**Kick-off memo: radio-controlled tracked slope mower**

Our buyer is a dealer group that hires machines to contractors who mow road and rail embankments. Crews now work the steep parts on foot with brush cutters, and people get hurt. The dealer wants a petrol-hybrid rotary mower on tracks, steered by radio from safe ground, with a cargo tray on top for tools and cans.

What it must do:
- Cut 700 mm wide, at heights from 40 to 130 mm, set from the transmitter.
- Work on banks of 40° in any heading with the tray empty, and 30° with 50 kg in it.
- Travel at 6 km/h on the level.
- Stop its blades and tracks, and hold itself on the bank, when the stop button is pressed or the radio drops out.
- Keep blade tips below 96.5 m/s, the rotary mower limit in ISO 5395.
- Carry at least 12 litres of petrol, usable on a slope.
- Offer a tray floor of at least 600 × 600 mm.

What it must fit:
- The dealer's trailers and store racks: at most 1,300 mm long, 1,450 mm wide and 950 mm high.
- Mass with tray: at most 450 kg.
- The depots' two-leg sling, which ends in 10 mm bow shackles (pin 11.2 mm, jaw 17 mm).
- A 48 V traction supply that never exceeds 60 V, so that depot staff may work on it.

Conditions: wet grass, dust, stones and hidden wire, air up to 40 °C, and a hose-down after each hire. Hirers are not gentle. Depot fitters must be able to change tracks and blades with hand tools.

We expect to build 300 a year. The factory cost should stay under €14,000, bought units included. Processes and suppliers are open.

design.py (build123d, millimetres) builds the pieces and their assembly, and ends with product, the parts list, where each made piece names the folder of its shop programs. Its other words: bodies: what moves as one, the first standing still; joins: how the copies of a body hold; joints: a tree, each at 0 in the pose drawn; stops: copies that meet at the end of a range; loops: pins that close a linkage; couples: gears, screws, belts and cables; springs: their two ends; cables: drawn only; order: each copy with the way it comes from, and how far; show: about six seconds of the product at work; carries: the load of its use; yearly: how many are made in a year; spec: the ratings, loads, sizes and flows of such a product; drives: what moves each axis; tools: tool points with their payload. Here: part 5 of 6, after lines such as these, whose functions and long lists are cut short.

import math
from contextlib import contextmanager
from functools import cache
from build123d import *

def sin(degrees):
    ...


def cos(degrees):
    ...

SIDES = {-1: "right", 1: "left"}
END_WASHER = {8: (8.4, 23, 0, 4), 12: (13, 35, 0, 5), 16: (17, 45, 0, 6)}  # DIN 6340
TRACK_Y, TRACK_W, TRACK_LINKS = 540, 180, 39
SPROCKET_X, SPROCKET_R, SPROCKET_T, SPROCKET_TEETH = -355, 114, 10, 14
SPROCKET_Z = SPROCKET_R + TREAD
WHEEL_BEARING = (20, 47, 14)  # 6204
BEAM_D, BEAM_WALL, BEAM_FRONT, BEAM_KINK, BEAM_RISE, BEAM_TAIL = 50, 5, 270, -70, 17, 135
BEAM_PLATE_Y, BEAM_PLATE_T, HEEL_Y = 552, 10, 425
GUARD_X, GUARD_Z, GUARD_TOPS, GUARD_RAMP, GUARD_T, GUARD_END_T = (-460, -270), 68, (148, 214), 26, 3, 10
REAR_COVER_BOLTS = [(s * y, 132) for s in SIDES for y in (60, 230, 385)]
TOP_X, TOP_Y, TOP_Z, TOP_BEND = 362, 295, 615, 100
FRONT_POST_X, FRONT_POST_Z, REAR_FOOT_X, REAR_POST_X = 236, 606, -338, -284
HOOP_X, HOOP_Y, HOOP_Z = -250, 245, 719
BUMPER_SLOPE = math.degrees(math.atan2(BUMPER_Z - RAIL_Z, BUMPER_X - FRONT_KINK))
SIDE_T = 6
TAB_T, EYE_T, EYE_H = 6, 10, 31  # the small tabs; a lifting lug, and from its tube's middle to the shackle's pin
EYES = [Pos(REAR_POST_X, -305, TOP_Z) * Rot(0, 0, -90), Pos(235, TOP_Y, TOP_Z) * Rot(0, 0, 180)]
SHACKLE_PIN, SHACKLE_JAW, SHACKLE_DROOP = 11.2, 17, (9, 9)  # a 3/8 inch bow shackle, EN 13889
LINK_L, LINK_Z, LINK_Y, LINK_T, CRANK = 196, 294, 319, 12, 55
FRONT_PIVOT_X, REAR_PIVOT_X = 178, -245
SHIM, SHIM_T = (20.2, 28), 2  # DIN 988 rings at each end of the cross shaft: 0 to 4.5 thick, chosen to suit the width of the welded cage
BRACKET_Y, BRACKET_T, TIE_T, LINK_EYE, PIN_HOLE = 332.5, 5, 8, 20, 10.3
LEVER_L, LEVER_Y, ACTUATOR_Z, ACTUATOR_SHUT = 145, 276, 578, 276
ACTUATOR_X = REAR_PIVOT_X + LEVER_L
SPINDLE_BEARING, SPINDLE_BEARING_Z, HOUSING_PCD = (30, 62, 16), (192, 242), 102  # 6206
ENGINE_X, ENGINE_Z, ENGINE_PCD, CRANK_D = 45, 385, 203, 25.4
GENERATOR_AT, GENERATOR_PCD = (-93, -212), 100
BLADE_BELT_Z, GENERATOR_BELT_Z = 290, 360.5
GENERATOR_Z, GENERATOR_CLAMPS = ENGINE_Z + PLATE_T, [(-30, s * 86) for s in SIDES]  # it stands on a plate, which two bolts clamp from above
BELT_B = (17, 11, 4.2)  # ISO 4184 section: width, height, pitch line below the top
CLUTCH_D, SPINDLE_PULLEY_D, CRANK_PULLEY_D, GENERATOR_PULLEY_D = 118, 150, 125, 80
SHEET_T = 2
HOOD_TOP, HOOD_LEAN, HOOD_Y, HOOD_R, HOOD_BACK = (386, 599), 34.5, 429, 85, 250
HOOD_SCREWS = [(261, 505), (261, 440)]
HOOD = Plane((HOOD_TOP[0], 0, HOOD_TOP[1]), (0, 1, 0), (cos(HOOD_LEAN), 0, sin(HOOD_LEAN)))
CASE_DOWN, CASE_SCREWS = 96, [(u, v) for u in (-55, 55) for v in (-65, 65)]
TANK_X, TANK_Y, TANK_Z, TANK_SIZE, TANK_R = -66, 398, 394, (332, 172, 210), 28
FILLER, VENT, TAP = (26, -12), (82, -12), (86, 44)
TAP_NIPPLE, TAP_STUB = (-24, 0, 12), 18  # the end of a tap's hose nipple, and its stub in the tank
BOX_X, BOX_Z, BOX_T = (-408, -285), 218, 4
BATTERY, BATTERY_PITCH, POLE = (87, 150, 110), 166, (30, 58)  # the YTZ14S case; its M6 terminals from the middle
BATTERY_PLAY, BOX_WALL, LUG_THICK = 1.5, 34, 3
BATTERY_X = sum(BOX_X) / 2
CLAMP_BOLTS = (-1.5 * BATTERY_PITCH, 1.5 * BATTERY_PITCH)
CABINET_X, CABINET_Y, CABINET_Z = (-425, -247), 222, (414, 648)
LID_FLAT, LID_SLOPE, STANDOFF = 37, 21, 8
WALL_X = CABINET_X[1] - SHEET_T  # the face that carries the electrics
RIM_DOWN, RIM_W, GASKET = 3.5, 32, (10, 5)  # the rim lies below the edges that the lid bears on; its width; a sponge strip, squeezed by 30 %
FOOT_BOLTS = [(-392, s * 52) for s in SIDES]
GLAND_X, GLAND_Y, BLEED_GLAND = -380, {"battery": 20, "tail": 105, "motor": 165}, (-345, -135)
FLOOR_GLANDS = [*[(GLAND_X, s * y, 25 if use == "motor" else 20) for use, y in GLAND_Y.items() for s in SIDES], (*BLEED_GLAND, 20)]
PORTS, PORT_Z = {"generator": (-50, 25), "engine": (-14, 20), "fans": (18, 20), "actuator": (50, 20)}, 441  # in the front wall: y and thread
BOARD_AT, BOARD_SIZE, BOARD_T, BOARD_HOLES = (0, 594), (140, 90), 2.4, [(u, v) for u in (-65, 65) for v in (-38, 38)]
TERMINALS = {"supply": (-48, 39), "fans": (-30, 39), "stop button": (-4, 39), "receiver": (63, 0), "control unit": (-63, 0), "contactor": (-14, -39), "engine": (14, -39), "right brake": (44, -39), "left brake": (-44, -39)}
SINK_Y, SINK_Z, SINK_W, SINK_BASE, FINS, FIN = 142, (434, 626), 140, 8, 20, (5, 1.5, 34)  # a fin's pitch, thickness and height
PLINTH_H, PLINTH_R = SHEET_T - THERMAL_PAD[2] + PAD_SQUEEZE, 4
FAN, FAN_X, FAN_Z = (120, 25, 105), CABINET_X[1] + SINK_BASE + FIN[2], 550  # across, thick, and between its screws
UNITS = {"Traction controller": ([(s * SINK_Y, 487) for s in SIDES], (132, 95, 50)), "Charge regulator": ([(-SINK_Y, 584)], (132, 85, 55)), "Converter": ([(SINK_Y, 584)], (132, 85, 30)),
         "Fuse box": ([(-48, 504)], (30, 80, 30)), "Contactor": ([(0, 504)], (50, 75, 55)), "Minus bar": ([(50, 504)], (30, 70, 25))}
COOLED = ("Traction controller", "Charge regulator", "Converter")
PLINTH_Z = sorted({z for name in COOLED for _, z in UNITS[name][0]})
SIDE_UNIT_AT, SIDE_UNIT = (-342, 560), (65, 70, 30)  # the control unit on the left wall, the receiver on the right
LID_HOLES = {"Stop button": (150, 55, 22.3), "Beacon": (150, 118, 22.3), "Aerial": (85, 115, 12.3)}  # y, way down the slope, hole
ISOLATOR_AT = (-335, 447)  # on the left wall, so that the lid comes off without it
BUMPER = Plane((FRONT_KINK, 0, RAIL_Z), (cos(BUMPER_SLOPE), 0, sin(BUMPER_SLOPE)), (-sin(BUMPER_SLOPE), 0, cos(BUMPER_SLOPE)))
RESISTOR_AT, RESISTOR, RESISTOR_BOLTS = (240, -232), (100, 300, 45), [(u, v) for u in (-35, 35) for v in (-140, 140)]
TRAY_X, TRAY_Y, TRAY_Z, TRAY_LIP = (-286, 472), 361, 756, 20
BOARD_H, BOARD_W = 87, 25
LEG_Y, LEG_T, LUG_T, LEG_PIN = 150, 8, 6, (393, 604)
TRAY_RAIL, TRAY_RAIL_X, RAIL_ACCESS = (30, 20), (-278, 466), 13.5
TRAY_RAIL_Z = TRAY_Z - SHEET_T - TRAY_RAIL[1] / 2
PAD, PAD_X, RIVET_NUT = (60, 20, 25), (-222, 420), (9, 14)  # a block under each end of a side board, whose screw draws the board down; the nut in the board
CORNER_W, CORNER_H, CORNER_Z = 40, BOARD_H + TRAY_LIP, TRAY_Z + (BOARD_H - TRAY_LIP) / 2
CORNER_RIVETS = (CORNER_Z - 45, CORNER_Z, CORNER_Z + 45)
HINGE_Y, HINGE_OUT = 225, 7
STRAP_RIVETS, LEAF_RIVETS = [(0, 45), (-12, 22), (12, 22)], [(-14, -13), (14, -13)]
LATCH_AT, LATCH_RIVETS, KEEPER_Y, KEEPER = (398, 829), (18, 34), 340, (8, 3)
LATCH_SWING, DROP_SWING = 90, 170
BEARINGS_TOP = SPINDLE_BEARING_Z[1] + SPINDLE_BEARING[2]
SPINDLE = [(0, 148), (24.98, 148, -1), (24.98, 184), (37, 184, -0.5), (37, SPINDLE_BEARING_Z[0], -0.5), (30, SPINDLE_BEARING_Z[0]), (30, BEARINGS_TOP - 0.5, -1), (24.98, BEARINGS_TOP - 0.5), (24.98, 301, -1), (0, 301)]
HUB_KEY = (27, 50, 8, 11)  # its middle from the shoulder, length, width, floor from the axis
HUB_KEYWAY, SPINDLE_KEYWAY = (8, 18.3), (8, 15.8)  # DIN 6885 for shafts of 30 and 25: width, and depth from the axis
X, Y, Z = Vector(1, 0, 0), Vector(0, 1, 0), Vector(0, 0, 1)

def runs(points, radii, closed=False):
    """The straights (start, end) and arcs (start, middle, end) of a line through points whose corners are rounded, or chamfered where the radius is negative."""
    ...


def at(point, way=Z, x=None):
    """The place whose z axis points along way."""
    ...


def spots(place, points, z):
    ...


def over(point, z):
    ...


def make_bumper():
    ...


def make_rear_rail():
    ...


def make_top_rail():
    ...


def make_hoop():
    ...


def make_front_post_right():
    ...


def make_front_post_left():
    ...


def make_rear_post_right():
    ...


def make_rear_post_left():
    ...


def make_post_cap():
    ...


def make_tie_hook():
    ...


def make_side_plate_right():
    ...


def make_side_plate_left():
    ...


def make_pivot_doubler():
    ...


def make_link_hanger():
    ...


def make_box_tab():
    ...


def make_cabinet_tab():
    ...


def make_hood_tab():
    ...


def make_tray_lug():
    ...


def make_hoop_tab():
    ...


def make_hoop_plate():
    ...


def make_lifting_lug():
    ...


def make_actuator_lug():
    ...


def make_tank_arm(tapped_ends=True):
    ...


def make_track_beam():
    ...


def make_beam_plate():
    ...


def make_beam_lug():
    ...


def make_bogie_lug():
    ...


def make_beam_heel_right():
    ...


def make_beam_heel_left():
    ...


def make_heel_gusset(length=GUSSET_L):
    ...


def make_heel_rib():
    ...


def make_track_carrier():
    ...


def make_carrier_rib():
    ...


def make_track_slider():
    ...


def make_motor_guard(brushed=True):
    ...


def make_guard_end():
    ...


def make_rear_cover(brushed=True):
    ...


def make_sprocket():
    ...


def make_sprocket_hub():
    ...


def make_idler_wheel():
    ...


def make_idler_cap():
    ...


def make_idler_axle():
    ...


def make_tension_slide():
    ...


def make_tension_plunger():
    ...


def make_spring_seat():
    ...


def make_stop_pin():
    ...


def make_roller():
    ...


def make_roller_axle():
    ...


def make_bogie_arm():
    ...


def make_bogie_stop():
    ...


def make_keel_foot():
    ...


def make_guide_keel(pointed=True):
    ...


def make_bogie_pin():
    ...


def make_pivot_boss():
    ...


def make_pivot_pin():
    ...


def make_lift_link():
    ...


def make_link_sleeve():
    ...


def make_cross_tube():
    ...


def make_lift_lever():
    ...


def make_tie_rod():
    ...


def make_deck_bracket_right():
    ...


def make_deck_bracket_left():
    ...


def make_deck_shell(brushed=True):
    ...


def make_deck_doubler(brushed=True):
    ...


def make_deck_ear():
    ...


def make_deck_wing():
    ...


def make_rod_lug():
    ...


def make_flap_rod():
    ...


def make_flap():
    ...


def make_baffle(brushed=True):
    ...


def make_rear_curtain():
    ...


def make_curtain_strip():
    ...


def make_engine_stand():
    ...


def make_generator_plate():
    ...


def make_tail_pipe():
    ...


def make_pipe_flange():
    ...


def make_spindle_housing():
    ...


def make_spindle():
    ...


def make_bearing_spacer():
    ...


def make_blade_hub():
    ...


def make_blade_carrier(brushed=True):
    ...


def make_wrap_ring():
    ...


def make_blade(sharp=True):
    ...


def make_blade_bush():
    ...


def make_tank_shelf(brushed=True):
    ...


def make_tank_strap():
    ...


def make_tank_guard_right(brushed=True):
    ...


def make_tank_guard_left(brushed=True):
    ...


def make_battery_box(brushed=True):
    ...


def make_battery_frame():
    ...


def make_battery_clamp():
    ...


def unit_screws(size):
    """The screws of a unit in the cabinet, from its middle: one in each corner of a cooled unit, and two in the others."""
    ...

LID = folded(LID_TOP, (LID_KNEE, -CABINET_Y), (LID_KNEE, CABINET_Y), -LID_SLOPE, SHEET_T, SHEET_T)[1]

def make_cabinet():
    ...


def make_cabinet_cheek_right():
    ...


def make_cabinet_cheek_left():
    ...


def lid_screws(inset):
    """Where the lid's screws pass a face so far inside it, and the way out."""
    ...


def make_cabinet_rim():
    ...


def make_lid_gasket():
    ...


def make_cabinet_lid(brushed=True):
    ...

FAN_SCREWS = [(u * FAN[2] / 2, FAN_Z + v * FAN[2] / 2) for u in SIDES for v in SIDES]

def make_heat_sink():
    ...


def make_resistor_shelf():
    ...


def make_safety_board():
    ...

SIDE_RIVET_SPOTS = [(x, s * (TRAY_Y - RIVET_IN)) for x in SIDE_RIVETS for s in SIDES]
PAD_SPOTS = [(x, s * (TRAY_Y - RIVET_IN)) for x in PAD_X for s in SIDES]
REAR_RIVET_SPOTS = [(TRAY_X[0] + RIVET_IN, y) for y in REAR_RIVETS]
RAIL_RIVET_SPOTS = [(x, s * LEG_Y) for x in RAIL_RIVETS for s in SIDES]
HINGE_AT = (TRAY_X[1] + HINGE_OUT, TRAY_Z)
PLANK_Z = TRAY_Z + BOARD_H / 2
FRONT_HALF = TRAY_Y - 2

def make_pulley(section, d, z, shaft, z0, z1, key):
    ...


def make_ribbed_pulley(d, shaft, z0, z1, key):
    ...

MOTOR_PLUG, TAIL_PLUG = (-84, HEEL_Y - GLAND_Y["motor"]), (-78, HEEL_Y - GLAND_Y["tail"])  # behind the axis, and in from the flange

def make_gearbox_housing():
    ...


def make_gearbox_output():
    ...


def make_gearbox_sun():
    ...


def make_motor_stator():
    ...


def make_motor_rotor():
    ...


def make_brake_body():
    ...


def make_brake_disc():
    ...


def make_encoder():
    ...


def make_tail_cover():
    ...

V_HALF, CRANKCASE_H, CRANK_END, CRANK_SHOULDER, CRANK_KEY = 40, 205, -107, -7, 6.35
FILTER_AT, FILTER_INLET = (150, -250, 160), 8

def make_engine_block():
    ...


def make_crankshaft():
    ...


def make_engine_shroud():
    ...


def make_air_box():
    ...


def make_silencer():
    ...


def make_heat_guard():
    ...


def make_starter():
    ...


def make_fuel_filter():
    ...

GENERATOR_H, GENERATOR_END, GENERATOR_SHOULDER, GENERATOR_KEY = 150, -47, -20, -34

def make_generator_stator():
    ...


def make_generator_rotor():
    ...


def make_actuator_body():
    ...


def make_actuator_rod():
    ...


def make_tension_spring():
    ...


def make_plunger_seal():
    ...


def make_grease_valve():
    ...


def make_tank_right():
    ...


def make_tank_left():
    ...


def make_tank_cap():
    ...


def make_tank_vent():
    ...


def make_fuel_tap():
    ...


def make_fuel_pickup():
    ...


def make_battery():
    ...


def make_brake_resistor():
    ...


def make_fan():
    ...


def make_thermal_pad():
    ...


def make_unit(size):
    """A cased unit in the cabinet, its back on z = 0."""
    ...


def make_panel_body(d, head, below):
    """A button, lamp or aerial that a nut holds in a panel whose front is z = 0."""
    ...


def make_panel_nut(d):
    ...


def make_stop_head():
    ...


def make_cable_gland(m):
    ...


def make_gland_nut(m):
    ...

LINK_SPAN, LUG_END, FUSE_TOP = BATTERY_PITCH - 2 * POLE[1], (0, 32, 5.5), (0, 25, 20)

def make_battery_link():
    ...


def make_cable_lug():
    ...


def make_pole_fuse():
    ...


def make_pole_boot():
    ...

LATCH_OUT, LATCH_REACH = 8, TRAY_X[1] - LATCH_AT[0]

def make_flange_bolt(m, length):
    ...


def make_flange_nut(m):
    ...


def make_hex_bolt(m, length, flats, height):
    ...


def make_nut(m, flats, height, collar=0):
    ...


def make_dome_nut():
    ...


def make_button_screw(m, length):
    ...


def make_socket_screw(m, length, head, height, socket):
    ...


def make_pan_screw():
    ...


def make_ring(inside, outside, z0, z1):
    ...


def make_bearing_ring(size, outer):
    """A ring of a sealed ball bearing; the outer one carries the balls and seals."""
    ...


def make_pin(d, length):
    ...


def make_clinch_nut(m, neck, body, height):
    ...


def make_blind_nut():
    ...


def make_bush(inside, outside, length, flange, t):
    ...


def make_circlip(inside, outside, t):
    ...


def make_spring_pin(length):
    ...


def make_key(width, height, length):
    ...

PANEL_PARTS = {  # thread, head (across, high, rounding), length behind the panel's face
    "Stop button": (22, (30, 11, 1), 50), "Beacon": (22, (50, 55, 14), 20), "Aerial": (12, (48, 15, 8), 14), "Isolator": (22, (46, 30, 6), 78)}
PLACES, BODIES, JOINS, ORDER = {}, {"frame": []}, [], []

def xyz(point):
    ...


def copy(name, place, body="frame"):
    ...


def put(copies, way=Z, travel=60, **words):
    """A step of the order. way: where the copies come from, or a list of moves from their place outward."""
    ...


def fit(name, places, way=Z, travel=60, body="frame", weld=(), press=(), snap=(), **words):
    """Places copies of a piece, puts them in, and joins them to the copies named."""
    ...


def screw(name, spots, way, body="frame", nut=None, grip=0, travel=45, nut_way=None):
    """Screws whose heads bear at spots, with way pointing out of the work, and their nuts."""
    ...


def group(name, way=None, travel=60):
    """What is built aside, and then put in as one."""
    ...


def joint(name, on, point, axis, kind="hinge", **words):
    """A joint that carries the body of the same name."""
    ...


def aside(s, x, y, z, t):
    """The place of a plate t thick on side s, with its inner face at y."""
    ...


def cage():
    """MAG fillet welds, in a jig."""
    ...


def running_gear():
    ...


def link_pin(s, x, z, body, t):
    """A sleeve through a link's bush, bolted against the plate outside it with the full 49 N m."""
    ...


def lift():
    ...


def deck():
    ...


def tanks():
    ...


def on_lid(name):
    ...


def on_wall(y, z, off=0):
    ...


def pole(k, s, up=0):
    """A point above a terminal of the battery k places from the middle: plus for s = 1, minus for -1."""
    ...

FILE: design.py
def panel_part(name, place):
    d, _, below = PANEL_PARTS[name]
    put([copy(part, place) for part in [name, "Stop head"][: 1 + (name == "Stop button")]], Plane(place).z_dir, below + 10)
    fit(f"Panel nut M{d}", place, -Plane(place).z_dir, below + 5)


def batteries():
    top = BOX_Z + BOX_T + BATTERY[2]
    fit("Battery", [Pos(BATTERY_X, k * BATTERY_PITCH, BOX_Z + BOX_T) for k in range(-2, 3)], [Z * 40, X * -170])
    fit("Battery clamp", Pos(BATTERY_X, 0, top), [Z * 12, X * -130])
    screw("Clamp bolt", [(BATTERY_X, y, top + SIDE_T) for y in CLAMP_BOLTS], Z, travel=135)
    fit("Battery link", [Pos(pole(k, 1)) for k in (-2, -1, 0)], Z, 12)
    fit("Cable lug", [Pos(pole(k, -1)) for k in (-2, 2)], Z, 12)
    fit("Pole fuse", [Pos(pole(k, 1)) * Rot(0, 0, 180) for k in (1, 2)], Z, 12)  # on the plus terminal of each supply
    heads = [pole(k, s, LUG_THICK) for k in range(-2, 3) for s in SIDES]
    for head, bolt in zip(heads, screw("Bolt M6x10", heads, Z, travel=14)):
        fit("Pole boot", Pos(head), Z, 10, press=[bolt])


def cabinet():
    """What is built on the bench: the welded case with its blind nuts, standoffs and glands."""
    with group("cabinet weldment"):  # TIG, sealed all along each seam
        case = fit("Cabinet", Pos())
        rim = fit("Cabinet rim", Pos(), -X, weld=[case])
        for s, hand in SIDES.items():
            fit(f"Cabinet cheek {hand}", aside(s, 0, CABINET_Y - SHEET_T, 0, SHEET_T), s * Y, weld=[case, rim])
    for point, way in lid_screws(RIM_DOWN):  # the lid is screwed down on their heads, which set the gasket's squeeze
        JOINS.append([fit("Blind nut M5", at(point, way), way, 20), rim, "stake"])
    board = on_wall(*BOARD_AT, STANDOFF - SHEET_T)
    fit("Standoff", [board * Pos(u, v, -STANDOFF) for u, v in BOARD_HOLES], X, 15, press=[case])  # self-clinching
    for way, holes in ((-Z, [((x, y, CABINET_Z[0]), m) for x, y, m in FLOOR_GLANDS]), (X, [((CABINET_X[1], y, PORT_Z), m) for y, m in PORTS.values()])):
        for size, suffix in ((20, ""), (25, " M25")):
            places = [at(hole, way) for hole, m in holes if m == size]
            fit(f"Cable gland{suffix}", places, way, 15)
            fit(f"Gland nut{suffix}", places, [X * -15, Z * 60, X * -200] if way == X else Z, 15)
    return rim, board


def electrics():
    batteries()
    with group("cabinet", [Z * 30, X * -260]):
        rim, board = cabinet()
    for s in SIDES:
        fit("Bolt M8x12", at((REAR_POST_X, s * (CABINET_Y - SHEET_T), TOP_Z), -s * Y), [s * Y * -60, X * -200])
    screw("Bolt M6x10", [(x, y, CABINET_Z[0] + SHEET_T) for x, y in FOOT_BOLTS], Z, travel=16)
    for s, hand in SIDES.items():  # the sinks' plinths stand in windows of the wall, and carry thermal pads for the units; neutral-cure silicone round each sink's edge and under its screws seals the windows
        with group(f"{hand} heat sink", X):
            sink = fit("Heat sink", Pos(CABINET_X[1], s * SINK_Y, 0))
            JOINS.extend([pad, sink, "glue"] for pad in fit("Thermal pad", [on_wall(s * SINK_Y, z, PLINTH_H - SHEET_T) for z in PLINTH_Z], -X, 20))  # self-adhesive
    for name in reversed(COOLED):
        for y, z in UNITS[name][0]:
            fit(name, on_wall(y, z), [X * -12, -Y * math.copysign(40, y), X * -60, Z * 15, X * -150])
            screw("Screw M5x20", spots(on_wall(y, z), unit_screws(UNITS[name][1]), -SHEET_T - SINK_BASE), X)
    fit("Safety board", board, [X * -15, Z * -20, X * -200])
    screw("Board screw", spots(board, BOARD_HOLES, BOARD_T), -X, travel=10)
    units = [(name, on_wall(*places[0]), size) for name, (places, size) in UNITS.items() if name not in COOLED]
    units += [(name, at((SIDE_UNIT_AT[0], s * (CABINET_Y - SHEET_T), SIDE_UNIT_AT[1]), -s * Y, s * X), SIDE_UNIT) for s, name in zip(SIDES, ("Receiver", "Control unit"))]
    for name, place, size in units:
        fit(name, place, Plane(place).z_dir, 60)
        screw("Screw M5x10", spots(place, unit_screws(size), -SHEET_T), -Plane(place).z_dir)
    for s in SIDES:
        fit("Fan", at((FAN_X, s * SINK_Y, FAN_Z), X), X, 30)
        screw("Fan screw", [(FAN_X + FAN[1], s * SINK_Y + y, z) for y, z in FAN_SCREWS], X, travel=70)
    panel_part("Isolator", at((ISOLATOR_AT[0], CABINET_Y, ISOLATOR_AT[1]), Y))
    JOINS.append([fit("Lid gasket", Pos(), Z - X, 20), rim, "glue"])  # self-adhesive
    with group("cabinet lid", [Z * 25, X * -220]):
        fit("Cabinet lid", Pos())
        for name in LID_HOLES:
            panel_part(name, on_lid(name))
    for way in (-X, Z):
        screw("Screw M5x16", [point for point, out in lid_screws(-SHEET_T) if out == way], way, travel=20)
    fit("Rear cover", Pos(), -X)
    screw("Bolt M6x10", [(GUARD_X[0] - GUARD_T, y, z) for y, z in REAR_COVER_BOLTS], -X, travel=16)
    place = Location(BUMPER) * Pos(*RESISTOR_AT, BOX_T / 2)
    fit("Clinch nut M6", [at(spot, -BUMPER.z_dir) for spot in spots(place, RESISTOR_BOLTS, -BOX_T)], -BUMPER.z_dir, 15, press=["Resistor shelf-1"])  # self-clinching
    fit("Brake resistor", place, BUMPER.z_dir)
    screw("Bolt M6x10", spots(place, RESISTOR_BOLTS, SHEET_T), BUMPER.z_dir, travel=16)

def hood():
    with group("hood", Vector(cos(BUMPER_SLOPE), 0, sin(BUMPER_SLOPE)), 320):
        fit("Hood", Pos())
        case = Location(HOOD) * Pos(0, -CASE_DOWN, 0)
        fit("Document case", case, HOOD.z_dir)
        screw("Screw M5x10", spots(case, CASE_SCREWS, -SHEET_T), -HOOD.z_dir, travel=14)
    for s in SIDES:
        screw("Hood screw", [(x, s * HOOD_Y, z) for x, z in HOOD_SCREWS], s * Y, travel=16)


def rivet(points, way, through, body="frame"):
    """Blind rivets, set through the two copies named."""
    rivets = fit("Rivet", [at(point, way) for point in points], way, 15, body)
    JOINS.extend([new, old, "stake"] for new in rivets for old in through)  # a pulled mandrel upsets them


def tray():
    under = TRAY_Z - SHEET_T
    floor = fit("Tray floor", Pos())
    for s, hand in SIDES.items():
        with group(f"{hand} tray runner", -Z):  # MAG fillet welds
            rail = fit(f"Tray rail {hand}", Pos(0, s * LEG_Y, TRAY_RAIL_Z))
            fit("Tray leg", aside(s, LEG_PIN[0], LEG_Y - LEG_T / 2, LEG_PIN[1], LEG_T), -Z, weld=[rail])
        rivet([(x, y, TRAY_Z) for x, y in RAIL_RIVET_SPOTS if y * s > 0], Z, [floor, rail])
    rear, boards = fit("Rear board", Pos(TRAY_X[0] + BOARD_W / 2, 0, PLANK_Z)), {}
    rivet([(x, y, under) for x, y in REAR_RIVET_SPOTS], -Z, [floor, rear])
    for s, hand in SIDES.items():
        pads = [Vector(x, y, under) for x, y in PAD_SPOTS if y * s > 0]
        with group(f"{hand} side board"):
            boards[s] = fit(f"Side board {hand}", Pos(0, s * (TRAY_Y - BOARD_W / 2), PLANK_Z))
            JOINS.extend([nut, boards[s], "stake"] for nut in fit("Rivet nut", [Pos(over(pad, TRAY_Z)) for pad in pads], -Z, 20))
        rivet([(x, y, under) for x, y in SIDE_RIVET_SPOTS if y * s > 0], -Z, [floor, boards[s]])
        fit("Tray pad", [Pos(pad - Z * PAD[2] / 2) for pad in pads], -Z, 30)
        screw("Pad screw", [pad - Z * PAD[2] for pad in pads], -Z)
        corner = fit("Tray corner", Pos(TRAY_X[0], s * TRAY_Y, CORNER_Z) * Rot(90 + 90 * s, 0, 0), s * Y - X)
        for z in CORNER_RIVETS:
            rivet([(TRAY_X[0] + CORNER_W - 12, s * (TRAY_Y + SHEET_T), z)], s * Y, [corner, boards[s] if z > TRAY_Z else floor])
            rivet([(TRAY_X[0] - SHEET_T, s * (TRAY_Y - CORNER_W + 2), z)], -X, [corner, rear if z > TRAY_Z else floor])
    middle, front, hinges = Vector(TRAY_X[1] - BOARD_W / 2, 0, PLANK_Z + 1), "drop front", {}
    on_front = lambda s, holes: [(TRAY_X[1] + SHEET_T, s * HINGE_Y + u, TRAY_Z + v) for u, v in holes]
    with group(front, X):
        board = fit("Drop front", Pos(middle), body=front)
        for s in SIDES:
            fit("Board plug", at(middle + s * Y * FRONT_HALF, s * Y, -s * X), s * Y, 20, front, press=[board])
            JOINS.append([fit("Latch keeper", at((TRAY_X[1], s * KEEPER_Y, LATCH_AT[1]), X), X, 15, front), board, "stake"])
            hinges[s] = [copy(name, Pos(HINGE_AT[0], s * HINGE_Y, HINGE_AT[1]), body) for name, body in (("Hinge leaf", "frame"), ("Hinge strap", front))]
            put(hinges[s], X, 30)
            rivet(on_front(s, STRAP_RIVETS), X, [hinges[s][1], board], front)
    for s, hand in SIDES.items():
        rivet(on_front(s, LEAF_RIVETS), X, [hinges[s][0], floor])
        place, latch = Pos(LATCH_AT[0], s * (TRAY_Y + LATCH_OUT), LATCH_AT[1]) * Rot(90 + 90 * s, 0, 0), f"{hand} latch"
        unit = [copy("Latch base", place), copy("Latch lever", place, latch)]
        put(unit, s * Y, 60)
        rivet([(LATCH_AT[0] + u, s * (TRAY_Y + SHEET_T), LATCH_AT[1]) for u in LATCH_RIVETS], s * Y, [unit[0], boards[s]])
        joint(latch, "frame", place.position, s * Z, range=[0, LATCH_SWING], holds_by=unit)
    joint(front, "frame", (HINGE_AT[0], 0, HINGE_AT[1]), Y, range=[0, DROP_SWING], after={f"{hand} latch": LATCH_SWING for hand in SIDES.values()}, holds_by="hand")


def shackles():
    for k, (eye, droop) in enumerate(zip(EYES, SHACKLE_DROOP)):
        place, body = eye * Pos(0, 0, EYE_H) * Rot(0, droop, 0), f"shackle {k + 1}"
        fit("Shackle bow", place, Z, 40, body)
        fit("Shackle pin", place, -Plane(place).y_dir, 45, body)
        joint(body, "frame", place.position, Plane(place).y_dir, slack=True)


with group("cage"):
    cage()
lift()
running_gear()
tanks()
electrics()
with group("deck", -Z, 700):
    deck()
for s in SIDES:
    for x in (REAR_PIVOT_X, FRONT_PIVOT_X):
        link_pin(s, x + LINK_L, LINK_Z, "deck", BRACKET_T)
shackles()
with group("tray", Z, 180):
    tray()
for s in SIDES:  # for service the tray tips on these bolts, once its rail screws are out; screwed down, it counts with the frame and has no joint
    screw("Bolt M10x35", [(LEG_PIN[0], s * (LEG_Y + LEG_T / 2 + 0.5 + LUG_T), LEG_PIN[1])], s * Y, nut="Lock nut M10", grip=LEG_T + 1 + 2 * LUG_T, travel=38)
    fit("Rail screw", at((HOOP_X, s * (LEG_Y + TRAY_RAIL[0] / 2 - SHEET_T), TRAY_RAIL_Z), -s * Y), [s * Y * -45, X * -24, Z * -30])
hood()
for s in SIDES:
    # An endless track is levered on over the parked idler. It runs round, and gives under a rocking bogie, but is drawn rigid on the frame
    fit("Track", Pos(0, s * TRACK_Y, 0), in_place="wound")

# ---------------------------------------------------------------- cables and hoses
# 48 V: four batteries in series, with a 200 A fuse on the plus terminal, are the buffer of a bus that the generator's regulator holds at 55.2 V with up to 70 A.
#   Plus runs in 25 mm2 through the isolator to the fuse box (150 A traction, 80 A regulator, 15 A converter), and through the contactor to both traction
#   controllers (65 A, 120 A peak each); it returns through the minus bar. A 3 x 10 mm2 cable, 17 thick, joins the generator to the regulator, and each controller
#   to its motor; a second one reaches the motor's encoder, thermistor and 24 V brake (0.8 A). Both unplug at the motor.
# Braking: above 57 V the regulator's chopper puts what the motors return into the 1 ohm resistor, by 2 x 6 mm2: up to 57 A, 3.2 kW. That is full speed down
#   30 degrees (50 A). On steeper banks the control unit's tilt sensor holds the speed to 1.2 m/s (41 A on 45 degrees), and the resistor's thermal switch stops the machine:
#   a 2 x 0.75 mm2 pair in the resistor's cable runs on from the regulator to an input of the control unit.
# 24 V, 15 A: the converter supplies the control unit, through it the receiver and the beacon, and the safety board: 5 A fuse for relays, contactor, brakes and
#   both fans (0.75 A each), 5 A fuse for the bridge by which the control unit drives the lift actuator (4 A, with its potentiometer). CAN commands both controllers.
# 12 V, 150 A to crank: the fifth battery, with a 200 A fuse on its terminal and charged by the engine's own coil, feeds the starter, and through the
#   engine's 20 A loom fuse the safety board. There, behind a 7.5 A fuse, one relay switches the blade clutch (4 A) and one the starter's solenoid (4 A);
#   the control unit works their 24 V coils, never both at once.
# Stop: each of two channels, an NC contact of the button and a stop contact of the receiver, holds one force-guided relay of the safety board. Either one dropping
#   opens the contactor, lets both brakes fall, cuts the lift's supply and the start line, frees the clutch, whose brake stops the blades, and earths the ignition.
#   The relays hold themselves, so the stop latches: only a fresh press of the transmitter's start key pulls them in, and only if both had dropped.
# Plugs, hose clips, and the ties that hold looms and hoses to the cage every 150 mm, are not drawn
CABLES = []
RED, SHEATH, ORANGE = "#b02018 rubber", "black rubber", "#d86a18 rubber"


def route(d, corners, body="frame"):
    """The points and directions of a cable that is bent at 3.2 diameters round its corners."""
    straights = [run for run in runs(corners, [3.2 * d] * len(corners)) if len(run) == 2]
    return [[body, xyz(point), xyz((end - start).normalized())] for start, end in straights for point in (start, end)]


def cable(d, finish, *corners, body="frame"):
    CABLES.append({"d": d, "finish": finish, "through": route(d, corners, body)})


def loose_cable(d, finish, corners, body, end):
    """A cable that is clipped to the frame along corners, and hangs in a bow to the end that a moving body carries."""
    CABLES.append({"d": d, "finish": finish, "through": route(d, corners) + route(d, end, body)})


def terminal(name, y, z, k=0):
    """A point on the face of a unit on the cabinet's front wall, from the unit's middle."""
    places, size = UNITS[name]
    return Vector(WALL_X - size[2], places[k][0] + y, places[k][1] + z)


def on_board(name):
    return (on_wall(*BOARD_AT, STANDOFF - SHEET_T) * Pos(*TERMINALS[name], BOARD_T)).position


def jumper(d, finish, a, b, out):
    """A lead between two terminals of that wall, which stands out from it."""
    cable(d, finish, a, (WALL_X - out, a.Y, a.Z), (WALL_X - out, b.Y, b.Z), b)


def lug(k):
    """The start of a battery's minus lead, and a point on its way."""
    start = pole(k, -1) + Vector(LUG_END)
    return start, start + Y * 16


def fused(k):
    return pole(k, 1) + Vector(0, -FUSE_TOP[1], FUSE_TOP[2])


isolator, fuse_in, minus_in = Vector(ISOLATOR_AT[0], CABINET_Y - PANEL_PARTS["Isolator"][2], ISOLATOR_AT[1]), terminal("Fuse box", 0, 28), terminal("Minus bar", 0, -22)
(minus_gland, plus_gland), under = (Vector(GLAND_X, s * GLAND_Y["battery"]) for s in SIDES), 357
start = fused(1) + Vector(0, -12, -8)
cable(9, RED, start, start - Y * 20, (-345, 110, under), over(plus_gland, under), over(plus_gland, 456), (isolator.X, 70, isolator.Z), isolator)
cable(9, RED, isolator + Vector(0, 11, 11), over(isolator + Y * 11, 488), (-340, fuse_in.Y, fuse_in.Z), fuse_in)
cable(9, SHEATH, *lug(-2), (pole(0, 0).X, -305, under), (pole(0, 0).X, -80, under), over(minus_gland, under), over(minus_gland, minus_in.Z), (-325, minus_in.Y, minus_in.Z), minus_in)
cable(9, RED, terminal("Fuse box", 15, -25) + X * 15, terminal("Contactor", -25, -25) + X * 40)
side_unit = lambda s, x, z: Vector(SIDE_UNIT_AT[0] + x, s * (CABINET_Y - SHEET_T - SIDE_UNIT[2]), SIDE_UNIT_AT[1] + z)
for k, s in enumerate(SIDES):
    controller = lambda y, z: terminal("Traction controller", s * y, z, k)
    jumper(7, RED, terminal("Contactor", s * 12, 20), controller(-50, 35), 82)
    jumper(7, SHEATH, terminal("Minus bar", 0, 10 + s * 12), controller(-50, 12), 100)
    for d, finish, plug, z, low in ((17, ORANGE, MOTOR_PLUG, 10, 30), (8, SHEATH, TAIL_PLUG, -12, 18)):
        start, behind = controller(HEEL_Y - plug[1] - SINK_Y, z), SPROCKET_X + plug[0]
        cable(d, finish, start, (GLAND_X, start.Y, start.Z), (GLAND_X, start.Y, 360), (behind, start.Y, 305), (behind, start.Y, SPROCKET_Z + low))
    jumper(4, SHEATH, on_board(f"{SIDES[s]} brake"), controller(-25, 35), 112)  # brake supply and enable
    start, end = side_unit(s, -15, -20), controller(-5, 35)
    cable(4, SHEATH, start, (start.X, end.Y + s * 20, start.Z), (start.X + 20, end.Y, end.Z), end)  # CAN: receiver, both controllers and control unit in one line
    start, end = side_unit(s, 22, -5), on_board("control unit" if s > 0 else "receiver") - Z * 2.5
    cable(6, SHEATH, start, (start.X, end.Y, end.Z), end)  # the receiver's stop and start contacts; the control unit's lift supply, start line, feedback and clutch command
jumper(4, SHEATH, terminal("Traction controller", 50, -30), terminal("Traction controller", -50, -30, 1), 72)
jumper(7, RED, terminal("Charge regulator", 50, -10), terminal("Fuse box", 0, -5), 80)
jumper(7, SHEATH, terminal("Charge regulator", 50, -28), terminal("Minus bar", 0, 30), 122)
jumper(4, RED, terminal("Fuse box", 0, 10), terminal("Converter", -45, -25), 90)
jumper(4, SHEATH, terminal("Minus bar", 0, 12), terminal("Converter", -25, -25), 64)
jumper(5, SHEATH, terminal("Converter", -40, 25), on_board("supply") - Z * 3, 52)
start, end = terminal("Converter", 0, 0), side_unit(1, -2, 5)
cable(6, SHEATH, start, (end.X, start.Y, end.Z), end)
jumper(4, SHEATH, on_board("contactor"), terminal("Contactor", 12, -20), 72)
for name, d, end, way, loop in (  # each lead hangs in a loop, so that the lid can be lifted off and unplugged
        ("Stop button", 5, on_board("stop button") - Z * 3, -X, [(-345, 85, 555), (-400, 70, 500), (-400, 25, 500), (-385, 4, 590)]),
        ("Beacon", 4, side_unit(1, -22, 5), -Y, [(-402, 125, 540), (-402, 125, 490), (-364, 125, 490)]),
        ("Aerial", 3, side_unit(-1, -20, 15), Y, [(-408, 40, 470), (-408, -60, 470)])):
    start = (on_lid(name) * Pos(0, 0, -PANEL_PARTS[name][2])).position
    cable(d, SHEATH, start, start - LID.z_dir * 22, *loop, end + way * 32, end)

# To the brake resistor, through the floor and along under the right tank
start, end = terminal("Charge regulator", BLEED_GLAND[1] + SINK_Y, 20), BUMPER.from_local_coords((RESISTOR_AT[0] - RESISTOR[0] / 2, -330, 22))
cable(11, SHEATH, start, (*BLEED_GLAND, start.Z), (*BLEED_GLAND, 351), (BLEED_GLAND[0], -368, 351), (235, -368, 351), end - BUMPER.x_dir * 50, end)
start, end = terminal("Charge regulator", 25, 28), side_unit(1, 10, -25)
cable(4, SHEATH, start, (end.X, start.Y, start.Z), (end.X, -30, start.Z), end - Y * 70, end)  # its thermal switch, on to the control unit

# Out of the front wall, each through its gland
port = lambda use, x: (x, PORTS[use][0], PORT_Z)
start, end = terminal("Charge regulator", 30, -5), Vector(*GENERATOR_AT, GENERATOR_Z + GENERATOR_H)
loose_cable(17, SHEATH, [start, (-368, start.Y, start.Z), port("generator", -368), port("generator", -163), (-163, PORTS["generator"][0], 538)], "deck", [end + Z * 60, end])
start, end = on_board("engine") + Z * 3.5, Vector(ENGINE_X - 130, -14, ENGINE_Z + 125)
loose_cable(8, SHEATH, [start, (-335, start.Y, start.Z), port("engine", -335), port("engine", -212)], "deck", [end - X * 12, end])  # clutch, ignition and start line
start, fans = on_board("fans") - Z * 3, [Vector(FAN_X + FAN[1] / 2, s * (SINK_Y - FAN[0] / 2), FAN_Z + 40) for s in SIDES]
cable(6, SHEATH, start, (-325, start.Y, start.Z - 8), port("fans", -325), port("fans", fans[1].X), (fans[1].X, PORTS["fans"][0], FAN_Z), fans[1] - Z * 40)
cable(6, SHEATH, *fans)
start, motor = side_unit(1, 22, -20), Vector(ACTUATOR_X - 46, LEVER_Y - 21, ACTUATOR_Z - 100)
loose_cable(6, SHEATH, [start, (start.X, 70, start.Z), port("actuator", start.X), port("actuator", -196), (-196, 150, 478)], "actuator", [motor - Y * 12, motor])
cable(5, SHEATH, (ENGINE_X - 48, 48, 332), (-70, 85, 340), (-70, 220, 340), (-70, 220, 420), (-70, 104.7, 420), body="deck")  # the clutch, to the engine's loom
start, end = fused(2), Vector(ENGINE_X - 56, 162, ENGINE_Z + 120)
loose_cable(9, RED, [start, over(start, 390), (-270, 258, 390), (-235, 258, 390)], "deck", [end - X * 12, end])
end = Vector(ENGINE_X - 130, 60, ENGINE_Z + 100)
loose_cable(9, SHEATH, [lug(2)[0], lug(2)[1] + Y * 16, (-268, 338, 376), (-268, 240, 376), (-230, 232, 385)], "deck", [end - X * 12, end])

# Fuel: each tank has its own tap and its own hose to the filter. One tap is open at a time, so nothing runs across on a bank
for s, z, across in ((-1, 412, [(-250, TAP[1] - TANK_Y, 540), (-250, -304, 412)]), (1, 400, [(-250, TANK_Y - TAP[1], 415), (-236, 250, 415), (-236, -304, 400)])):
    start = Vector(TANK_X + TAP[0], s * (TANK_Y - TAP[1]), TANK_Z + TANK_SIZE[2]) + Vector(TAP_NIPPLE)
    end = Vector(FILTER_AT) + Vector(ENGINE_X + s * FILTER_INLET, 0, ENGINE_Z)
    loose_cable(10, "black rubber", [start, (-250, start.Y, start.Z), *across, (-50, -304, z)], "deck", [end - Z * 4, end])

if __name__ == "__main__":
    assembly = Compound(children=[
        *[place * make_bumper() for place in PLACES["Bumper"]],  # Bumper
        *[place * make_rear_rail() for place in PLACES["Rear rail"]],  # Rear rail
        *[place * make_front_post_right() for place in PLACES["Front post right"]],  # Front post right
        *[place * make_front_post_left() for place in PLACES["Front post left"]],  # Front post left
        *[place * make_rear_post_right() for place in PLACES["Rear post right"]],  # Rear post right
        *[place * make_rear_post_left() for place in PLACES["Rear post left"]],  # Rear post left
        *[place * make_top_rail() for place in PLACES["Top rail"]],  # Top rail
        *[place * make_hoop() for place in PLACES["Hoop"]],  # Hoop
        *[place * make_post_cap() for place in PLACES["Post cap"]],  # Post cap
        *[place * make_side_plate_right() for place in PLACES["Side plate right"]],  # Side plate right
        *[place * make_pivot_doubler() for place in PLACES["Pivot doubler"]],  # Pivot doubler
        *[place * make_link_hanger() for place in PLACES["Link hanger"]],  # Link hanger
        *[place * make_box_tab() for place in PLACES["Box tab"]],  # Box tab
        *[place * make_tie_hook() for place in PLACES["Tie hook"]],  # Tie hook
        *[place * make_hood_tab() for place in PLACES["Hood tab"]],  # Hood tab
        *[place * make_cabinet_tab() for place in PLACES["Cabinet tab"]],  # Cabinet tab
        *[place * make_tray_lug() for place in PLACES["Tray lug"]],  # Tray lug
        *[place * make_hoop_tab() for place in PLACES["Hoop tab"]],  # Hoop tab
        *[place * make_tank_arm() for place in PLACES["Tank arm"]],  # Tank arm
        *[place * make_side_plate_left() for place in PLACES["Side plate left"]],  # Side plate left
        *[place * make_hoop_plate() for place in PLACES["Hoop plate"]],  # Hoop plate
        *[place * make_resistor_shelf() for place in PLACES["Resistor shelf"]],  # Resistor shelf
        *[place * make_lifting_lug() for place in PLACES["Lifting lug"]],  # Lifting lug
        *[place * make_actuator_lug() for place in PLACES["Actuator lug"]],  # Actuator lug
        *[place * make_cross_tube() for place in PLACES["Cross tube"]],  # Cross tube
        *[place * make_lift_lever() for place in PLACES["Lift lever"]],  # Lift lever
        *[place * make_lift_link() for place in PLACES["Lift link"]],  # Lift link
        *[place * make_pivot_boss() for place in PLACES["Pivot boss"]],  # Pivot boss
        *[place * make_bush(18.05, 20, 12, 26, 1) for place in PLACES["Link bush"]],  # Link bush
        *[place * make_link_sleeve() for place in PLACES["Link sleeve"]],  # Link sleeve
        *[place * make_bush(20.05, 23, 16.5, 30, 1.5) for place in PLACES["Pivot bush"]],  # Pivot bush
        *[place * make_pivot_pin() for place in PLACES["Pivot pin"]],  # Pivot pin
        *[place * make_ring(*SHIM, 0, SHIM_T) for place in PLACES["Pivot shim"]],  # Pivot shim
        *[place * make_flange_bolt(10, 25) for place in PLACES["Bolt M10x25"]],  # Bolt M10x25
        *[place * make_circlip(19, 24, 1.2) for place in PLACES["Pin circlip"]],  # Pin circlip
        *[place * make_flange_bolt(10, 30) for place in PLACES["Bolt M10x30"]],  # Bolt M10x30
        *[place * make_flange_bolt(8, 16) for place in PLACES["Bolt M8x16"]],  # Bolt M8x16
        *[place * make_tie_rod() for place in PLACES["Tie rod"]],  # Tie rod
        *[place * make_flange_nut(10) for place in PLACES["Nut M10"]],  # Nut M10
        *[place * make_actuator_body() for place in PLACES["Actuator body"]],  # Actuator body
        *[place * make_actuator_rod() for place in PLACES["Actuator rod"]],  # Actuator rod
        *[place * make_flange_bolt(10, 40) for place in PLACES["Bolt M10x40"]],  # Bolt M10x40
        *[place * make_nut(10, 16, 8.4, 3) for place in PLACES["Lock nut M10"]],  # Lock nut M10
        *[place * make_battery_box() for place in PLACES["Battery box"]],  # Battery box
        *[place * make_battery_frame() for place in PLACES["Battery frame"]],  # Battery frame
        *[place * make_clinch_nut(6, 8.7, 11, 4) for place in PLACES["Clinch nut M6"]],  # Clinch nut M6
        *[place * make_track_carrier() for place in PLACES["Track carrier"]],  # Track carrier
        *[place * make_track_slider() for place in PLACES["Track slider"]],  # Track slider
        *[place * make_carrier_rib() for place in PLACES["Carrier rib"]],  # Carrier rib
        *[place * make_hex_bolt(10, 25, 16, 6.4) for place in PLACES["Carrier screw"]],  # Carrier screw
        *[place * make_track_beam() for place in PLACES["Track beam"]],  # Track beam
        *[place * make_beam_plate() for place in PLACES["Beam plate"]],  # Beam plate
        *[place * make_beam_lug() for place in PLACES["Beam lug"]],  # Beam lug
        *[place * make_beam_heel_right() for place in PLACES["Beam heel right"]],  # Beam heel right
        *[place * make_heel_gusset() for place in PLACES["Heel gusset"]],  # Heel gusset
        *[place * make_heel_rib() for place in PLACES["Heel rib"]],  # Heel rib
        *[place * make_bogie_lug() for place in PLACES["Bogie lug"]],  # Bogie lug
        *[place * make_bogie_pin() for place in PLACES["Bogie pin"]],  # Bogie pin
        *[place * make_stop_pin() for place in PLACES["Stop pin"]],  # Stop pin
        *[place * make_spring_pin(BEAM_D) for place in PLACES["Spring pin"]],  # Spring pin
        *[place * make_spring_seat() for place in PLACES["Spring seat"]],  # Spring seat
        *[place * make_tension_spring() for place in PLACES["Tension spring"]],  # Tension spring
        *[place * make_tension_plunger() for place in PLACES["Tension plunger"]],  # Tension plunger
        *[place * make_plunger_seal() for place in PLACES["Plunger seal"]],  # Plunger seal
        *[place * make_tension_slide() for place in PLACES["Tension slide"]],  # Tension slide
        *[place * make_idler_axle() for place in PLACES["Idler axle"]],  # Idler axle
        *[place * make_grease_valve() for place in PLACES["Grease valve"]],  # Grease valve
        *[place * make_idler_wheel() for place in PLACES["Idler wheel"]],  # Idler wheel
        *[place * make_bearing_ring(WHEEL_BEARING, False) for place in PLACES["Wheel bearing inner"]],  # Wheel bearing inner
        *[place * make_bearing_ring(WHEEL_BEARING, True) for place in PLACES["Wheel bearing outer"]],  # Wheel bearing outer
        *[place * make_circlip(40.5, 49.5, 1.75) for place in PLACES["Wheel circlip"]],  # Wheel circlip
        *[place * make_idler_cap() for place in PLACES["Idler cap"]],  # Idler cap
        *[place * make_gearbox_housing() for place in PLACES["Gearbox housing"]],  # Gearbox housing
        *[place * make_gearbox_output() for place in PLACES["Gearbox output"]],  # Gearbox output
        *[place * make_gearbox_sun() for place in PLACES["Gearbox sun"]],  # Gearbox sun
        *[place * make_motor_stator() for place in PLACES["Motor stator"]],  # Motor stator
        *[place * make_motor_rotor() for place in PLACES["Motor rotor"]],  # Motor rotor
        *[place * make_brake_body() for place in PLACES["Brake body"]],  # Brake body
        *[place * make_brake_disc() for place in PLACES["Brake disc"]],  # Brake disc
        *[place * make_encoder() for place in PLACES["Encoder"]],  # Encoder
        *[place * make_tail_cover() for place in PLACES["Tail cover"]],  # Tail cover
        *[place * make_key(8, 7, HUB_KEY[1]) for place in PLACES["Hub key"]],  # Hub key
        *[place * make_sprocket_hub() for place in PLACES["Sprocket hub"]],  # Sprocket hub
        *[place * make_sprocket() for place in PLACES["Sprocket"]],  # Sprocket
        *[place * make_ring(*END_WASHER[12]) for place in PLACES["End washer M12"]],  # End washer M12
        *[place * make_flange_bolt(12, 30) for place in PLACES["Bolt M12x30"]],  # Bolt M12x30
        *[place * make_bogie_arm() for place in PLACES["Bogie arm"]],  # Bogie arm
        *[place * make_bogie_stop() for place in PLACES["Bogie stop"]],  # Bogie stop
        *[place * make_keel_foot() for place in PLACES["Keel foot"]],  # Keel foot
        *[place * make_guide_keel() for place in PLACES["Guide keel"]],  # Guide keel
        *[place * make_roller() for place in PLACES["Roller"]],  # Roller
        *[place * make_roller_axle() for place in PLACES["Roller axle"]],  # Roller axle
        *[place * make_ring(17, 50, 0, 3) for place in PLACES["Washer M16"]],  # Washer M16
        *[place * make_flange_bolt(10, 20) for place in PLACES["Bolt M10x20"]],  # Bolt M10x20
        *[place * make_flange_bolt(10, 16) for place in PLACES["Bolt M10x16"]],  # Bolt M10x16
        *[place * make_motor_guard() for place in PLACES["Motor guard"]],  # Motor guard
        *[place * make_guard_end() for place in PLACES["Guard end"]],  # Guard end
        *[place * make_rear_cover() for place in PLACES["Rear cover"]],  # Rear cover
        *[place * make_beam_heel_left() for place in PLACES["Beam heel left"]],  # Beam heel left
        *[place * make_tank_shelf() for place in PLACES["Tank shelf"]],  # Tank shelf
        *[place * make_tank_right() for place in PLACES["Tank right"]],  # Tank right
        *[place * make_tank_cap() for place in PLACES["Tank cap right"]],  # Tank cap right
        *[place * make_tank_vent() for place in PLACES["Tank vent right"]],  # Tank vent right
        *[place * make_fuel_tap() for place in PLACES["Fuel tap right"]],  # Fuel tap right
        *[place * make_fuel_pickup() for place in PLACES["Fuel pickup right"]],  # Fuel pickup right
        *[place * make_tank_strap() for place in PLACES["Tank strap"]],  # Tank strap
        *[place * make_pin(6, 10) for place in PLACES["Guard stud"]],  # Guard stud
        *[place * make_flange_bolt(6, 16) for place in PLACES["Bolt M6x16"]],  # Bolt M6x16
        *[place * make_tank_guard_right() for place in PLACES["Tank guard right"]],  # Tank guard right
        *[place * make_dome_nut() for place in PLACES["Dome nut"]],  # Dome nut
        *[place * make_tank_left() for place in PLACES["Tank left"]],  # Tank left
        *[place * make_tank_cap() for place in PLACES["Tank cap left"]],  # Tank cap left
        *[place * make_tank_vent() for place in PLACES["Tank vent left"]],  # Tank vent left
        *[place * make_fuel_tap() for place in PLACES["Fuel tap left"]],  # Fuel tap left
        *[place * make_fuel_pickup() for place in PLACES["Fuel pickup left"]],  # Fuel pickup left
        *[place * make_tank_guard_left() for place in PLACES["Tank guard left"]],  # Tank guard left
        *[place * make_battery() for place in PLACES["Battery"]],  # Battery
        *[place * make_battery_clamp() for place in PLACES["Battery clamp"]],  # Battery clamp
        *[place * make_hex_bolt(6, 130, 10, 4) for place in PLACES["Clamp bolt"]],  # Clamp bolt
        *[place * make_battery_link() for place in PLACES["Battery link"]],  # Battery link
        *[place * make_cable_lug() for place in PLACES["Cable lug"]],  # Cable lug
        *[place * make_pole_boot() for place in PLACES["Pole boot"]],  # Pole boot
        *[place * make_pole_fuse() for place in PLACES["Pole fuse"]],  # Pole fuse

        *[place * make_cabinet() for place in PLACES["Cabinet"]],  # Cabinet
        *[place * make_cabinet_rim() for place in PLACES["Cabinet rim"]],  # Cabinet rim
        *[place * make_cabinet_cheek_right() for place in PLACES["Cabinet cheek right"]],  # Cabinet cheek right
        *[place * make_cabinet_cheek_left() for place in PLACES["Cabinet cheek left"]],  # Cabinet cheek left
        *[place * make_blind_nut() for place in PLACES["Blind nut M5"]],  # Blind nut M5
        *[place * make_ring(3, 4.2, 0, STANDOFF) for place in PLACES["Standoff"]],  # Standoff
        *[place * make_cable_gland(20) for place in PLACES["Cable gland"]],  # Cable gland
        *[place * make_gland_nut(20) for place in PLACES["Gland nut"]],  # Gland nut
        *[place * make_cable_gland(25) for place in PLACES["Cable gland M25"]],  # Cable gland M25
        *[place * make_gland_nut(25) for place in PLACES["Gland nut M25"]],  # Gland nut M25
        *[place * make_flange_bolt(8, 12) for place in PLACES["Bolt M8x12"]],  # Bolt M8x12
        *[place * make_flange_bolt(6, 10) for place in PLACES["Bolt M6x10"]],  # Bolt M6x10
        *[place * make_panel_body(*PANEL_PARTS["Isolator"]) for place in PLACES["Isolator"]],  # Isolator
        *[place * make_panel_nut(22) for place in PLACES["Panel nut M22"]],  # Panel nut M22
        *[place * make_safety_board() for place in PLACES["Safety board"]],  # Safety board
        *[place * make_pan_screw() for place in PLACES["Board screw"]],  # Board screw
        *[place * make_heat_sink() for place in PLACES["Heat sink"]],  # Heat sink
        *[place * make_thermal_pad() for place in PLACES["Thermal pad"]],  # Thermal pad
        *[place * make_unit(UNITS["Traction controller"][1]) for place in PLACES["Traction controller"]],  # Traction controller
        *[place * make_button_screw(5, 10) for place in PLACES["Screw M5x10"]],  # Screw M5x10
        *[place * make_button_screw(5, 16) for place in PLACES["Screw M5x16"]],  # Screw M5x16
        *[place * make_button_screw(5, 20) for place in PLACES["Screw M5x20"]],  # Screw M5x20
        *[place * make_unit(UNITS["Charge regulator"][1]) for place in PLACES["Charge regulator"]],  # Charge regulator
        *[place * make_unit(UNITS["Converter"][1]) for place in PLACES["Converter"]],  # Converter
        *[place * make_unit(UNITS["Fuse box"][1]) for place in PLACES["Fuse box"]],  # Fuse box
        *[place * make_unit(UNITS["Contactor"][1]) for place in PLACES["Contactor"]],  # Contactor
        *[place * make_unit(UNITS["Minus bar"][1]) for place in PLACES["Minus bar"]],  # Minus bar
        *[place * make_unit(SIDE_UNIT) for place in PLACES["Receiver"]],  # Receiver
        *[place * make_unit(SIDE_UNIT) for place in PLACES["Control unit"]],  # Control unit
        *[place * make_fan() for place in PLACES["Fan"]],  # Fan
        *[place * make_socket_screw(4, 65, 7, 4, 3) for place in PLACES["Fan screw"]],  # Fan screw
        *[place * make_lid_gasket() for place in PLACES["Lid gasket"]],  # Lid gasket
        *[place * make_cabinet_lid() for place in PLACES["Cabinet lid"]],  # Cabinet lid
        *[place * make_panel_body(*PANEL_PARTS["Stop button"]) for place in PLACES["Stop button"]],  # Stop button
        *[place * make_stop_head() for place in PLACES["Stop head"]],  # Stop head
        *[place * make_panel_body(*PANEL_PARTS["Beacon"]) for place in PLACES["Beacon"]],  # Beacon
        *[place * make_panel_body(*PANEL_PARTS["Aerial"]) for place in PLACES["Aerial"]],  # Aerial
        *[place * make_panel_nut(12) for place in PLACES["Panel nut M12"]],  # Panel nut M12
        *[place * make_brake_resistor() for place in PLACES["Brake resistor"]],  # Brake resistor
        *[place * make_deck_shell() for place in PLACES["Deck shell"]],  # Deck shell
        *[place * make_deck_doubler() for place in PLACES["Deck doubler"]],  # Deck doubler
        *[place * make_rod_lug() for place in PLACES["Rod lug"]],  # Rod lug
        *[place * make_baffle() for place in PLACES["Baffle"]],  # Baffle
        *[place * make_deck_ear() for place in PLACES["Deck ear"]],  # Deck ear
        *[place * make_deck_wing() for place in PLACES["Deck wing"]],  # Deck wing
        *[place * make_deck_bracket_right() for place in PLACES["Deck bracket right"]],  # Deck bracket right
        *[place * make_deck_bracket_left() for place in PLACES["Deck bracket left"]],  # Deck bracket left
        *[place * make_flap_rod() for place in PLACES["Flap rod"]],  # Flap rod
        *[place * make_flap() for place in PLACES["Flap"]],  # Flap
        *[place * make_nut(10, 16, 5) for place in PLACES["Thin nut M10"]],  # Thin nut M10
        *[place * make_rear_curtain() for place in PLACES["Rear curtain"]],  # Rear curtain
        *[place * make_curtain_strip() for place in PLACES["Curtain strip"]],  # Curtain strip
        *[place * make_flange_bolt(8, 25) for place in PLACES["Bolt M8x25"]],  # Bolt M8x25
        *[place * make_flange_nut(8) for place in PLACES["Nut M8"]],  # Nut M8
        *[place * make_spindle_housing() for place in PLACES["Spindle housing"]],  # Spindle housing
        *[place * make_bearing_ring(SPINDLE_BEARING, False) for place in PLACES["Spindle bearing inner"]],  # Spindle bearing inner
        *[place * make_bearing_ring(SPINDLE_BEARING, True) for place in PLACES["Spindle bearing outer"]],  # Spindle bearing outer
        *[place * make_bearing_spacer() for place in PLACES["Bearing spacer"]],  # Bearing spacer
        *[place * make_circlip(54, 65, 2) for place in PLACES["Spindle circlip"]],  # Spindle circlip
        *[place * make_spindle() for place in PLACES["Spindle"]],  # Spindle
        *[place * make_key(8, 7, 25) for place in PLACES["Spindle key"]],  # Spindle key
        *[place * make_pulley(BELT_B, SPINDLE_PULLEY_D, BLADE_BELT_Z, 25, BEARINGS_TOP, SPINDLE[-1][1] + 1, SPINDLE_KEYWAY) for place in PLACES["Spindle pulley"]],  # Spindle pulley
        *[place * make_blade_carrier() for place in PLACES["Blade carrier"]],  # Blade carrier
        *[place * make_blade_hub() for place in PLACES["Blade hub"]],  # Blade hub
        *[place * make_wrap_ring() for place in PLACES["Wrap ring"]],  # Wrap ring
        *[place * make_blade() for place in PLACES["Blade"]],  # Blade
        *[place * make_blade_bush() for place in PLACES["Blade bush"]],  # Blade bush
        *[place * make_ring(*END_WASHER[16]) for place in PLACES["End washer M16"]],  # End washer M16
        *[place * make_hex_bolt(16, 25, 24, 10) for place in PLACES["Blade bolt"]],  # Blade bolt
        *[place * make_engine_stand() for place in PLACES["Engine stand"]],  # Engine stand
        *[place * make_clinch_nut(10, 14, 17.3, 6.7) for place in PLACES["Clinch nut M10"]],  # Clinch nut M10
        *[place * make_engine_block() for place in PLACES["Engine block"]],  # Engine block
        *[place * make_crankshaft() for place in PLACES["Crankshaft"]],  # Crankshaft
        *[place * make_engine_shroud() for place in PLACES["Engine shroud"]],  # Engine shroud
        *[place * make_air_box() for place in PLACES["Air box"]],  # Air box
        *[place * make_silencer() for place in PLACES["Silencer"]],  # Silencer
        *[place * make_heat_guard() for place in PLACES["Heat guard"]],  # Heat guard
        *[place * make_pipe_flange() for place in PLACES["Pipe flange"]],  # Pipe flange
        *[place * make_tail_pipe() for place in PLACES["Tail pipe"]],  # Tail pipe
        *[place * make_starter() for place in PLACES["Starter"]],  # Starter
        *[place * make_fuel_filter() for place in PLACES["Fuel filter"]],  # Fuel filter
        *[place * make_generator_stator() for place in PLACES["Generator stator"]],  # Generator stator
        *[place * make_generator_rotor() for place in PLACES["Generator rotor"]],  # Generator rotor
        *[place * make_generator_plate() for place in PLACES["Generator plate"]],  # Generator plate
        *[place * make_flange_bolt(8, 20) for place in PLACES["Bolt M8x20"]],  # Bolt M8x20
        *[place * make_key(6, 6, 20) for place in PLACES["Generator key"]],  # Generator key
        *[place * make_ribbed_pulley(GENERATOR_PULLEY_D, 19, GENERATOR_Z + GENERATOR_END - 1, GENERATOR_Z + GENERATOR_SHOULDER, (6, 12.3)) for place in PLACES["Generator pulley"]],  # Generator pulley
        *[place * make_ring(*END_WASHER[8]) for place in PLACES["End washer M8"]],  # End washer M8
        *[place * make_key(CRANK_KEY, CRANK_KEY, 80) for place in PLACES["Crank key"]],  # Crank key
